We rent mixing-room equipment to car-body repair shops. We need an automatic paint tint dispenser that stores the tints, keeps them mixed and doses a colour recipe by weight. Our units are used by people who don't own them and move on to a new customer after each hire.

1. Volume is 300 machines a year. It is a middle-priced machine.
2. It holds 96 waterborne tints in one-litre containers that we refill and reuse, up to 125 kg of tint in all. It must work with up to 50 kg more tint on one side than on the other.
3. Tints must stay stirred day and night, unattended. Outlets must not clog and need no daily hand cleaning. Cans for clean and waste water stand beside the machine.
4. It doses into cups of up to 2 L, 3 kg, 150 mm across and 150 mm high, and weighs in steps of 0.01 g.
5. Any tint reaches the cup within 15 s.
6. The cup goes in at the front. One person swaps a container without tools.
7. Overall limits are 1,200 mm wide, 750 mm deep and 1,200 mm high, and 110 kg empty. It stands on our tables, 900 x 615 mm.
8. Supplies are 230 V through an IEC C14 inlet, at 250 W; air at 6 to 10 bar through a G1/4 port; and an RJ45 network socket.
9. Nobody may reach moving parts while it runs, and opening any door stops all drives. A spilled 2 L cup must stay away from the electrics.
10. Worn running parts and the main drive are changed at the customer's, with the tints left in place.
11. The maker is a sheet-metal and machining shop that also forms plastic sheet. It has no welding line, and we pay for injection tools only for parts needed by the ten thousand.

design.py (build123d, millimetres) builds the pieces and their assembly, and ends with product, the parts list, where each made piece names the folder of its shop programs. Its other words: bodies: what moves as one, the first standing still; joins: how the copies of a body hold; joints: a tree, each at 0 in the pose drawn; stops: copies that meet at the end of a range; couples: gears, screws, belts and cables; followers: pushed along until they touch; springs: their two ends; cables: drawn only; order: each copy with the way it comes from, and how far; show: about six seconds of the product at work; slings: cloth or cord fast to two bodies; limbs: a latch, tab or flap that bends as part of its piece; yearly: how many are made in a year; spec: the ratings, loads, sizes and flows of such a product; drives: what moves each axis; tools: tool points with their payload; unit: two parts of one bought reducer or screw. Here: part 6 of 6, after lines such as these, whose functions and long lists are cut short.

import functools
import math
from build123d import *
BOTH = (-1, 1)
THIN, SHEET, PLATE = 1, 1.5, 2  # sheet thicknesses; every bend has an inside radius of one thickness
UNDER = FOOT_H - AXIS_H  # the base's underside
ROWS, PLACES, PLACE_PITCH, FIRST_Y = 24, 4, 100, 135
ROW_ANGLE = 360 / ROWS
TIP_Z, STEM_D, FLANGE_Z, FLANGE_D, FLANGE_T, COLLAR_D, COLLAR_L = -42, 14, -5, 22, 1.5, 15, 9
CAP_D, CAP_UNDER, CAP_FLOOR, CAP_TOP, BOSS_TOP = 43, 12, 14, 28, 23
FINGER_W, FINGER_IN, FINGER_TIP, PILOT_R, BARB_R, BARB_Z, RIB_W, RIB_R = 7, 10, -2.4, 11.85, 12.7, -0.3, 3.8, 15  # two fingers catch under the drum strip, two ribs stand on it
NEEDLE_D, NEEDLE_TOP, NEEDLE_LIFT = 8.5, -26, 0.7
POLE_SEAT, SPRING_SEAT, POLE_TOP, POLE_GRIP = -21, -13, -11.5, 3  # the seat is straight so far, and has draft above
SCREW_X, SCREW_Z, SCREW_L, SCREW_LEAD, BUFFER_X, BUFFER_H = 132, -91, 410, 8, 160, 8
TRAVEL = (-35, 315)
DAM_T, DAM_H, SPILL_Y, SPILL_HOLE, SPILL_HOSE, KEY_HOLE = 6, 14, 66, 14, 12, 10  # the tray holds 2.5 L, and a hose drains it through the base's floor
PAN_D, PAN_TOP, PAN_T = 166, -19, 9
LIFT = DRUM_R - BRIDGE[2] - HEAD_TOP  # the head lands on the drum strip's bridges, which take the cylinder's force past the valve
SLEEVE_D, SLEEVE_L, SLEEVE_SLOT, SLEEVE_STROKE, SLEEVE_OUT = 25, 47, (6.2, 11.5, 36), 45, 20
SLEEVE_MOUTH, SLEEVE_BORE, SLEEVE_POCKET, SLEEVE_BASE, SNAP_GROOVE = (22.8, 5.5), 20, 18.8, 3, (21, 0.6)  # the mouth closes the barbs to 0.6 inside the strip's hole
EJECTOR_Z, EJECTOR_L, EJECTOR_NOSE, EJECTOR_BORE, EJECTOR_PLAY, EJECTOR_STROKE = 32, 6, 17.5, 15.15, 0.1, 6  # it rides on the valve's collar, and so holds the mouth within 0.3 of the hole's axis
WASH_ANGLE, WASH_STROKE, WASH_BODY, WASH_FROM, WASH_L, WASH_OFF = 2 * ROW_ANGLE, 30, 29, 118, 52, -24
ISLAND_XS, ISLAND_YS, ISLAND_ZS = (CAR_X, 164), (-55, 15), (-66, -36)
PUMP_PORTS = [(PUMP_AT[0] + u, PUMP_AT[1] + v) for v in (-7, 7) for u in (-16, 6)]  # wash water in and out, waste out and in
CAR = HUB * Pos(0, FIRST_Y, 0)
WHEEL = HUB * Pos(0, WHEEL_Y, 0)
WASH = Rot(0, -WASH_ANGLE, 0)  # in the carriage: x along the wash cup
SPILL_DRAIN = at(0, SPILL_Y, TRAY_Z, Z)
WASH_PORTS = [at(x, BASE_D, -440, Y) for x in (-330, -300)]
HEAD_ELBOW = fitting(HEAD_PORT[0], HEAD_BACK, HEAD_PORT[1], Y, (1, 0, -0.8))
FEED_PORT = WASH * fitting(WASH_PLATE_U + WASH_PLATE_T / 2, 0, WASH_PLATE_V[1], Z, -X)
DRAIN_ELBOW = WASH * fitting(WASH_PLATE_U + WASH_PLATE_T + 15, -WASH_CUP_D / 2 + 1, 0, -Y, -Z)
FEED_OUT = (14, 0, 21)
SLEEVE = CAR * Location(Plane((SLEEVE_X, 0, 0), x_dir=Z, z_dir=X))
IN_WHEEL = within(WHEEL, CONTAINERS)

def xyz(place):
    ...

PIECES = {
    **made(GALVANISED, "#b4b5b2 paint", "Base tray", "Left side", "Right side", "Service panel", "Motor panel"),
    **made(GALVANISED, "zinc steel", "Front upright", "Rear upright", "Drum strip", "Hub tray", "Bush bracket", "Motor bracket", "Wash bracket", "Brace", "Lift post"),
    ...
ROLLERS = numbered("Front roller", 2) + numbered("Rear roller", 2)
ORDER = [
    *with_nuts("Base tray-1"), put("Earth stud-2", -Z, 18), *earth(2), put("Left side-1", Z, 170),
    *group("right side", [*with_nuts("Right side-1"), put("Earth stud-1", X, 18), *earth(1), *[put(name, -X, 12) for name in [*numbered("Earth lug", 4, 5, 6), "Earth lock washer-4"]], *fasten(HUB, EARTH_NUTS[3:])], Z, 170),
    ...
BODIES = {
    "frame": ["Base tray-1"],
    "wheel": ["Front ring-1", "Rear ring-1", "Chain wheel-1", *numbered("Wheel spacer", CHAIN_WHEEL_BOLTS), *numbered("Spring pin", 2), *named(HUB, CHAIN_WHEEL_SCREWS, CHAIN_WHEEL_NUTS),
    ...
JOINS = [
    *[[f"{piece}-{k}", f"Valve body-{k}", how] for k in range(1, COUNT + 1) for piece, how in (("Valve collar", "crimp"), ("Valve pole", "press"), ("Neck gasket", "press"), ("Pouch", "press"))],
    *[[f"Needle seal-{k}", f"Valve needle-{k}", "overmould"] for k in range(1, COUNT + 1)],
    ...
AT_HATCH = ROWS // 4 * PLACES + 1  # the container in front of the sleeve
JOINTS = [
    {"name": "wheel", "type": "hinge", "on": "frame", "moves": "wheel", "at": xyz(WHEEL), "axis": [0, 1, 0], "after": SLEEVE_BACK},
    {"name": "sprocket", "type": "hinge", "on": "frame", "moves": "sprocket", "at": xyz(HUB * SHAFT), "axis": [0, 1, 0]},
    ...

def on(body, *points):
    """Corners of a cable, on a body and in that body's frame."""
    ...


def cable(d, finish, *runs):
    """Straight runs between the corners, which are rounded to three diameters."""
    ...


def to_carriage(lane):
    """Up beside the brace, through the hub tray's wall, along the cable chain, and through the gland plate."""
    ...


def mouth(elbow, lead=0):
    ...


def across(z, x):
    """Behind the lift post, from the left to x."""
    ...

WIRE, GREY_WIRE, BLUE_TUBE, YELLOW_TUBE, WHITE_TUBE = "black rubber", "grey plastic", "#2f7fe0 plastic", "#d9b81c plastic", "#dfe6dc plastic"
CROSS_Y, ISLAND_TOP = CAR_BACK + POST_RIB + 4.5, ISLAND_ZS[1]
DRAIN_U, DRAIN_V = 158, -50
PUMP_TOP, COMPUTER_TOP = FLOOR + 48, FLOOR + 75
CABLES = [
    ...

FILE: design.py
    cable(4, BLUE_TUBE, on("head", mouth(HEAD_ELBOW), mouth(HEAD_ELBOW, 8), (58, 68, 178), (60, 86, 150), (60, 86, 0), (90, 84, 0)),  # a loop hangs behind the shield's corner, and gives the head its stroke
          on("carriage", (90, 82, 100), (144, 82, 100), (144, 82, -44), (144, ISLAND_YS[1], -44))),
    # wash water
    cable(4, WHITE_TUBE, on("frame", WASH_PORTS[1] * Pos(0, 0, -14), WASH_PORTS[1] * Pos(0, 0, -29), (*PUMP_PORTS[0], -440), (*PUMP_PORTS[0], PUMP_TOP))),
    cable(4, WHITE_TUBE, on("frame", WASH_PORTS[0] * Pos(0, 0, -14), WASH_PORTS[0] * Pos(0, 0, -32), (-310, 558, -410), (*PUMP_PORTS[2], -410), (*PUMP_PORTS[2], PUMP_TOP))),
    cable(4, YELLOW_TUBE, on("frame", (*PUMP_PORTS[1], PUMP_TOP), (*PUMP_PORTS[1], -400)), to_carriage(1), on("carriage", *across(8, 102), (102, CROSS_Y, 140), (108, 70, 142)),
          on("wash cup", FEED_PORT * Pos(FEED_OUT) * Pos(19, 0, 0), FEED_PORT * Pos(FEED_OUT))),
    cable(4, YELLOW_TUBE, on("frame", (*PUMP_PORTS[3], PUMP_TOP), (*PUMP_PORTS[3], -392)), to_carriage(2), on("carriage", *across(16, 176), WASH * Pos(DRAIN_U + 0.7 * WASH_STROKE, 96, DRAIN_V)),  # this long span sways with the cup
          on("wash cup", WASH * Pos(DRAIN_U, -23, DRAIN_V), mouth(DRAIN_ELBOW, 8), mouth(DRAIN_ELBOW))),
    # spills
    cable(SPILL_HOSE, WHITE_TUBE, on("frame", SPILL_DRAIN * Pos(0, 0, -PLATE - 18), (0, SPILL_Y, UNDER - 5))),
]

product = {
    "name": "Paint tint dispenser",
    "yearly": 300,
    "pieces": PIECES,
    "bodies": BODIES,
    "joins": JOINS,
    "joints": JOINTS,
    "stops": [{"joint": "carriage", "at": TRAVEL[0], "between": ["Nut block-1", "Buffer-1"]}, {"joint": "carriage", "at": TRAVEL[1], "between": ["Nut block-1", "Buffer-2"]},
              {"joint": "head", "at": LIFT, "between": ["Dosing head-1", "Drum strip-1"]}],
    "limbs": [{"name": f"finger {k}", "of": f"Valve body-{AT_HATCH}", "box": [[-FINGER_W / 2 - 0.2, min(s * 9.5, s * 13), FINGER_TIP - 0.2], [FINGER_W / 2 + 0.2, max(s * 9.5, s * 13), CAP_UNDER - 1]],
               "at": xyz(IN_WHEEL[AT_HATCH - 1] * Pos(0, s * 11, CAP_UNDER - 1)), "axis": [0, 0, s], "range": [0, 9]} for k, s in enumerate(BOTH, 1)],
    "followers": [{"joint": "ejector", "between": ["Ejector-1", f"Valve body-{AT_HATCH}"], "toward": 1}, *[{"joint": f"finger {k}", "between": [f"finger {k}", "Sleeve-1"], "toward": -1} for k in (1, 2)]],
    "couples": [
        {"follows": "sprocket", "drive": "wheel", "between": ["Sprocket-1", "Chain wheel-1"], "belt": "Drive chain-1"},
        {"follows": "idler", "drive": "wheel", "between": ["Idler sprocket-1", "Chain wheel-1"], "belt": "Drive chain-1", "crossed": True},
        *[{"follows": f"roller {k}", "drive": "wheel", "between": [ROLLERS[k - 1], "Front ring-1" if k < 3 else "Rear ring-1"], "friction": True} for k in range(1, 5)],
        {"follows": "screw", "drive": "carriage", "ratio": -360 / SCREW_LEAD, "between": ["Lead screw-1", "Lead nut-1"], "unit": True},
    ],
    "drives": [
        {"joint": "wheel", "by": ["Worm gearbox-1", "Gearbox shaft-1"], "rated": 156, "peak": 235, "speed": 18, "brake": True},  # 0.38 N m x 50 x 0.65 x 13 x 0.97
        {"joint": "carriage", "by": ["Stepper motor-1", "Lead screw-1"], "rated": 120, "peak": 150, "speed": 80},
        {"joint": "head", "by": ["Lift cylinder-1", "Lift slide-1"], "rated": 90, "peak": 120, "speed": 150},
        {"joint": "sleeve", "by": ["Push cylinder-1", "Push rod-1"], "rated": 140, "peak": 188, "speed": 100},
        {"joint": "wash cup", "by": ["Wash cylinder-1", "Wash rod-1"], "rated": 90, "peak": 120, "speed": 100},
    ],
    "tools": [{"on": "Pan-1", "at": xyz(CAR * Pos(0, 0, PAN_TOP)), "payload_kg": 3},
              {"on": "Front ring-1", "at": xyz(WHEEL * Pos(250, 0, 0)), "payload_kg": 50}],  # one half of the wheel full of paint and the other empty, at its centre of mass
    "slings": [["Cable chain-1", "frame", "carriage"]],  # a chain of hinged links that rolls along with the carriage
    "springs": [{"copy": "Ejector spring-1", "from": ["sleeve", xyz(SLEEVE * Pos(0, 0, SLEEVE_BASE))], "to": ["ejector", xyz(SLEEVE * Pos(0, 0, EJECTOR_Z))]},
                {"copy": "Needle spring-1", "from": ["wheel", xyz(IN_WHEEL[0] * Pos(0, 0, SPRING_SEAT))], "to": ["needle", xyz(IN_WHEEL[0] * Pos(0, 0, NEEDLE_TOP))]}],
    "cables": CABLES,
    "order": ORDER,
    "show": [
        {"move": {"sleeve": -SLEEVE_OUT, "head": LIFT}, "seconds": 0.7},
        {"move": {"needle": NEEDLE_LIFT}, "seconds": 0.2},
        {"move": {"needle": 0}, "seconds": 0.3},
        {"move": {"head": 0}, "seconds": 0.6},
        {"move": {"wheel": 90 - WASH_ANGLE}, "seconds": 1.8},
        {"move": {"wash cup": WASH_STROKE}, "seconds": 0.4},
        {"move": {"wash cup": 0}, "seconds": 0.4},
        {"move": {"wheel": 7 * ROW_ANGLE, "carriage": 2 * PLACE_PITCH}, "seconds": 1.8},
        {"move": {"carriage": 0}, "seconds": 1.5},
        {"move": {"door": 100, "hatch": 95}, "seconds": 1},
    ],
    "spec": {"size": [1050, 650, 1060], "grams": 80000, "volts": 230, "watts": 250,
             "flows": [{"of": "paint", "bar": 0.3, "in": xyz(IN_WHEEL[0] * Pos(0, 0, BOSS_TOP)), "out": xyz(IN_WHEEL[0] * Pos(0, 0, TIP_Z + 0.5)), "open": {"needle": NEEDLE_LIFT}, "shut": {"needle": 0}, "bore": 0.5}]},
}
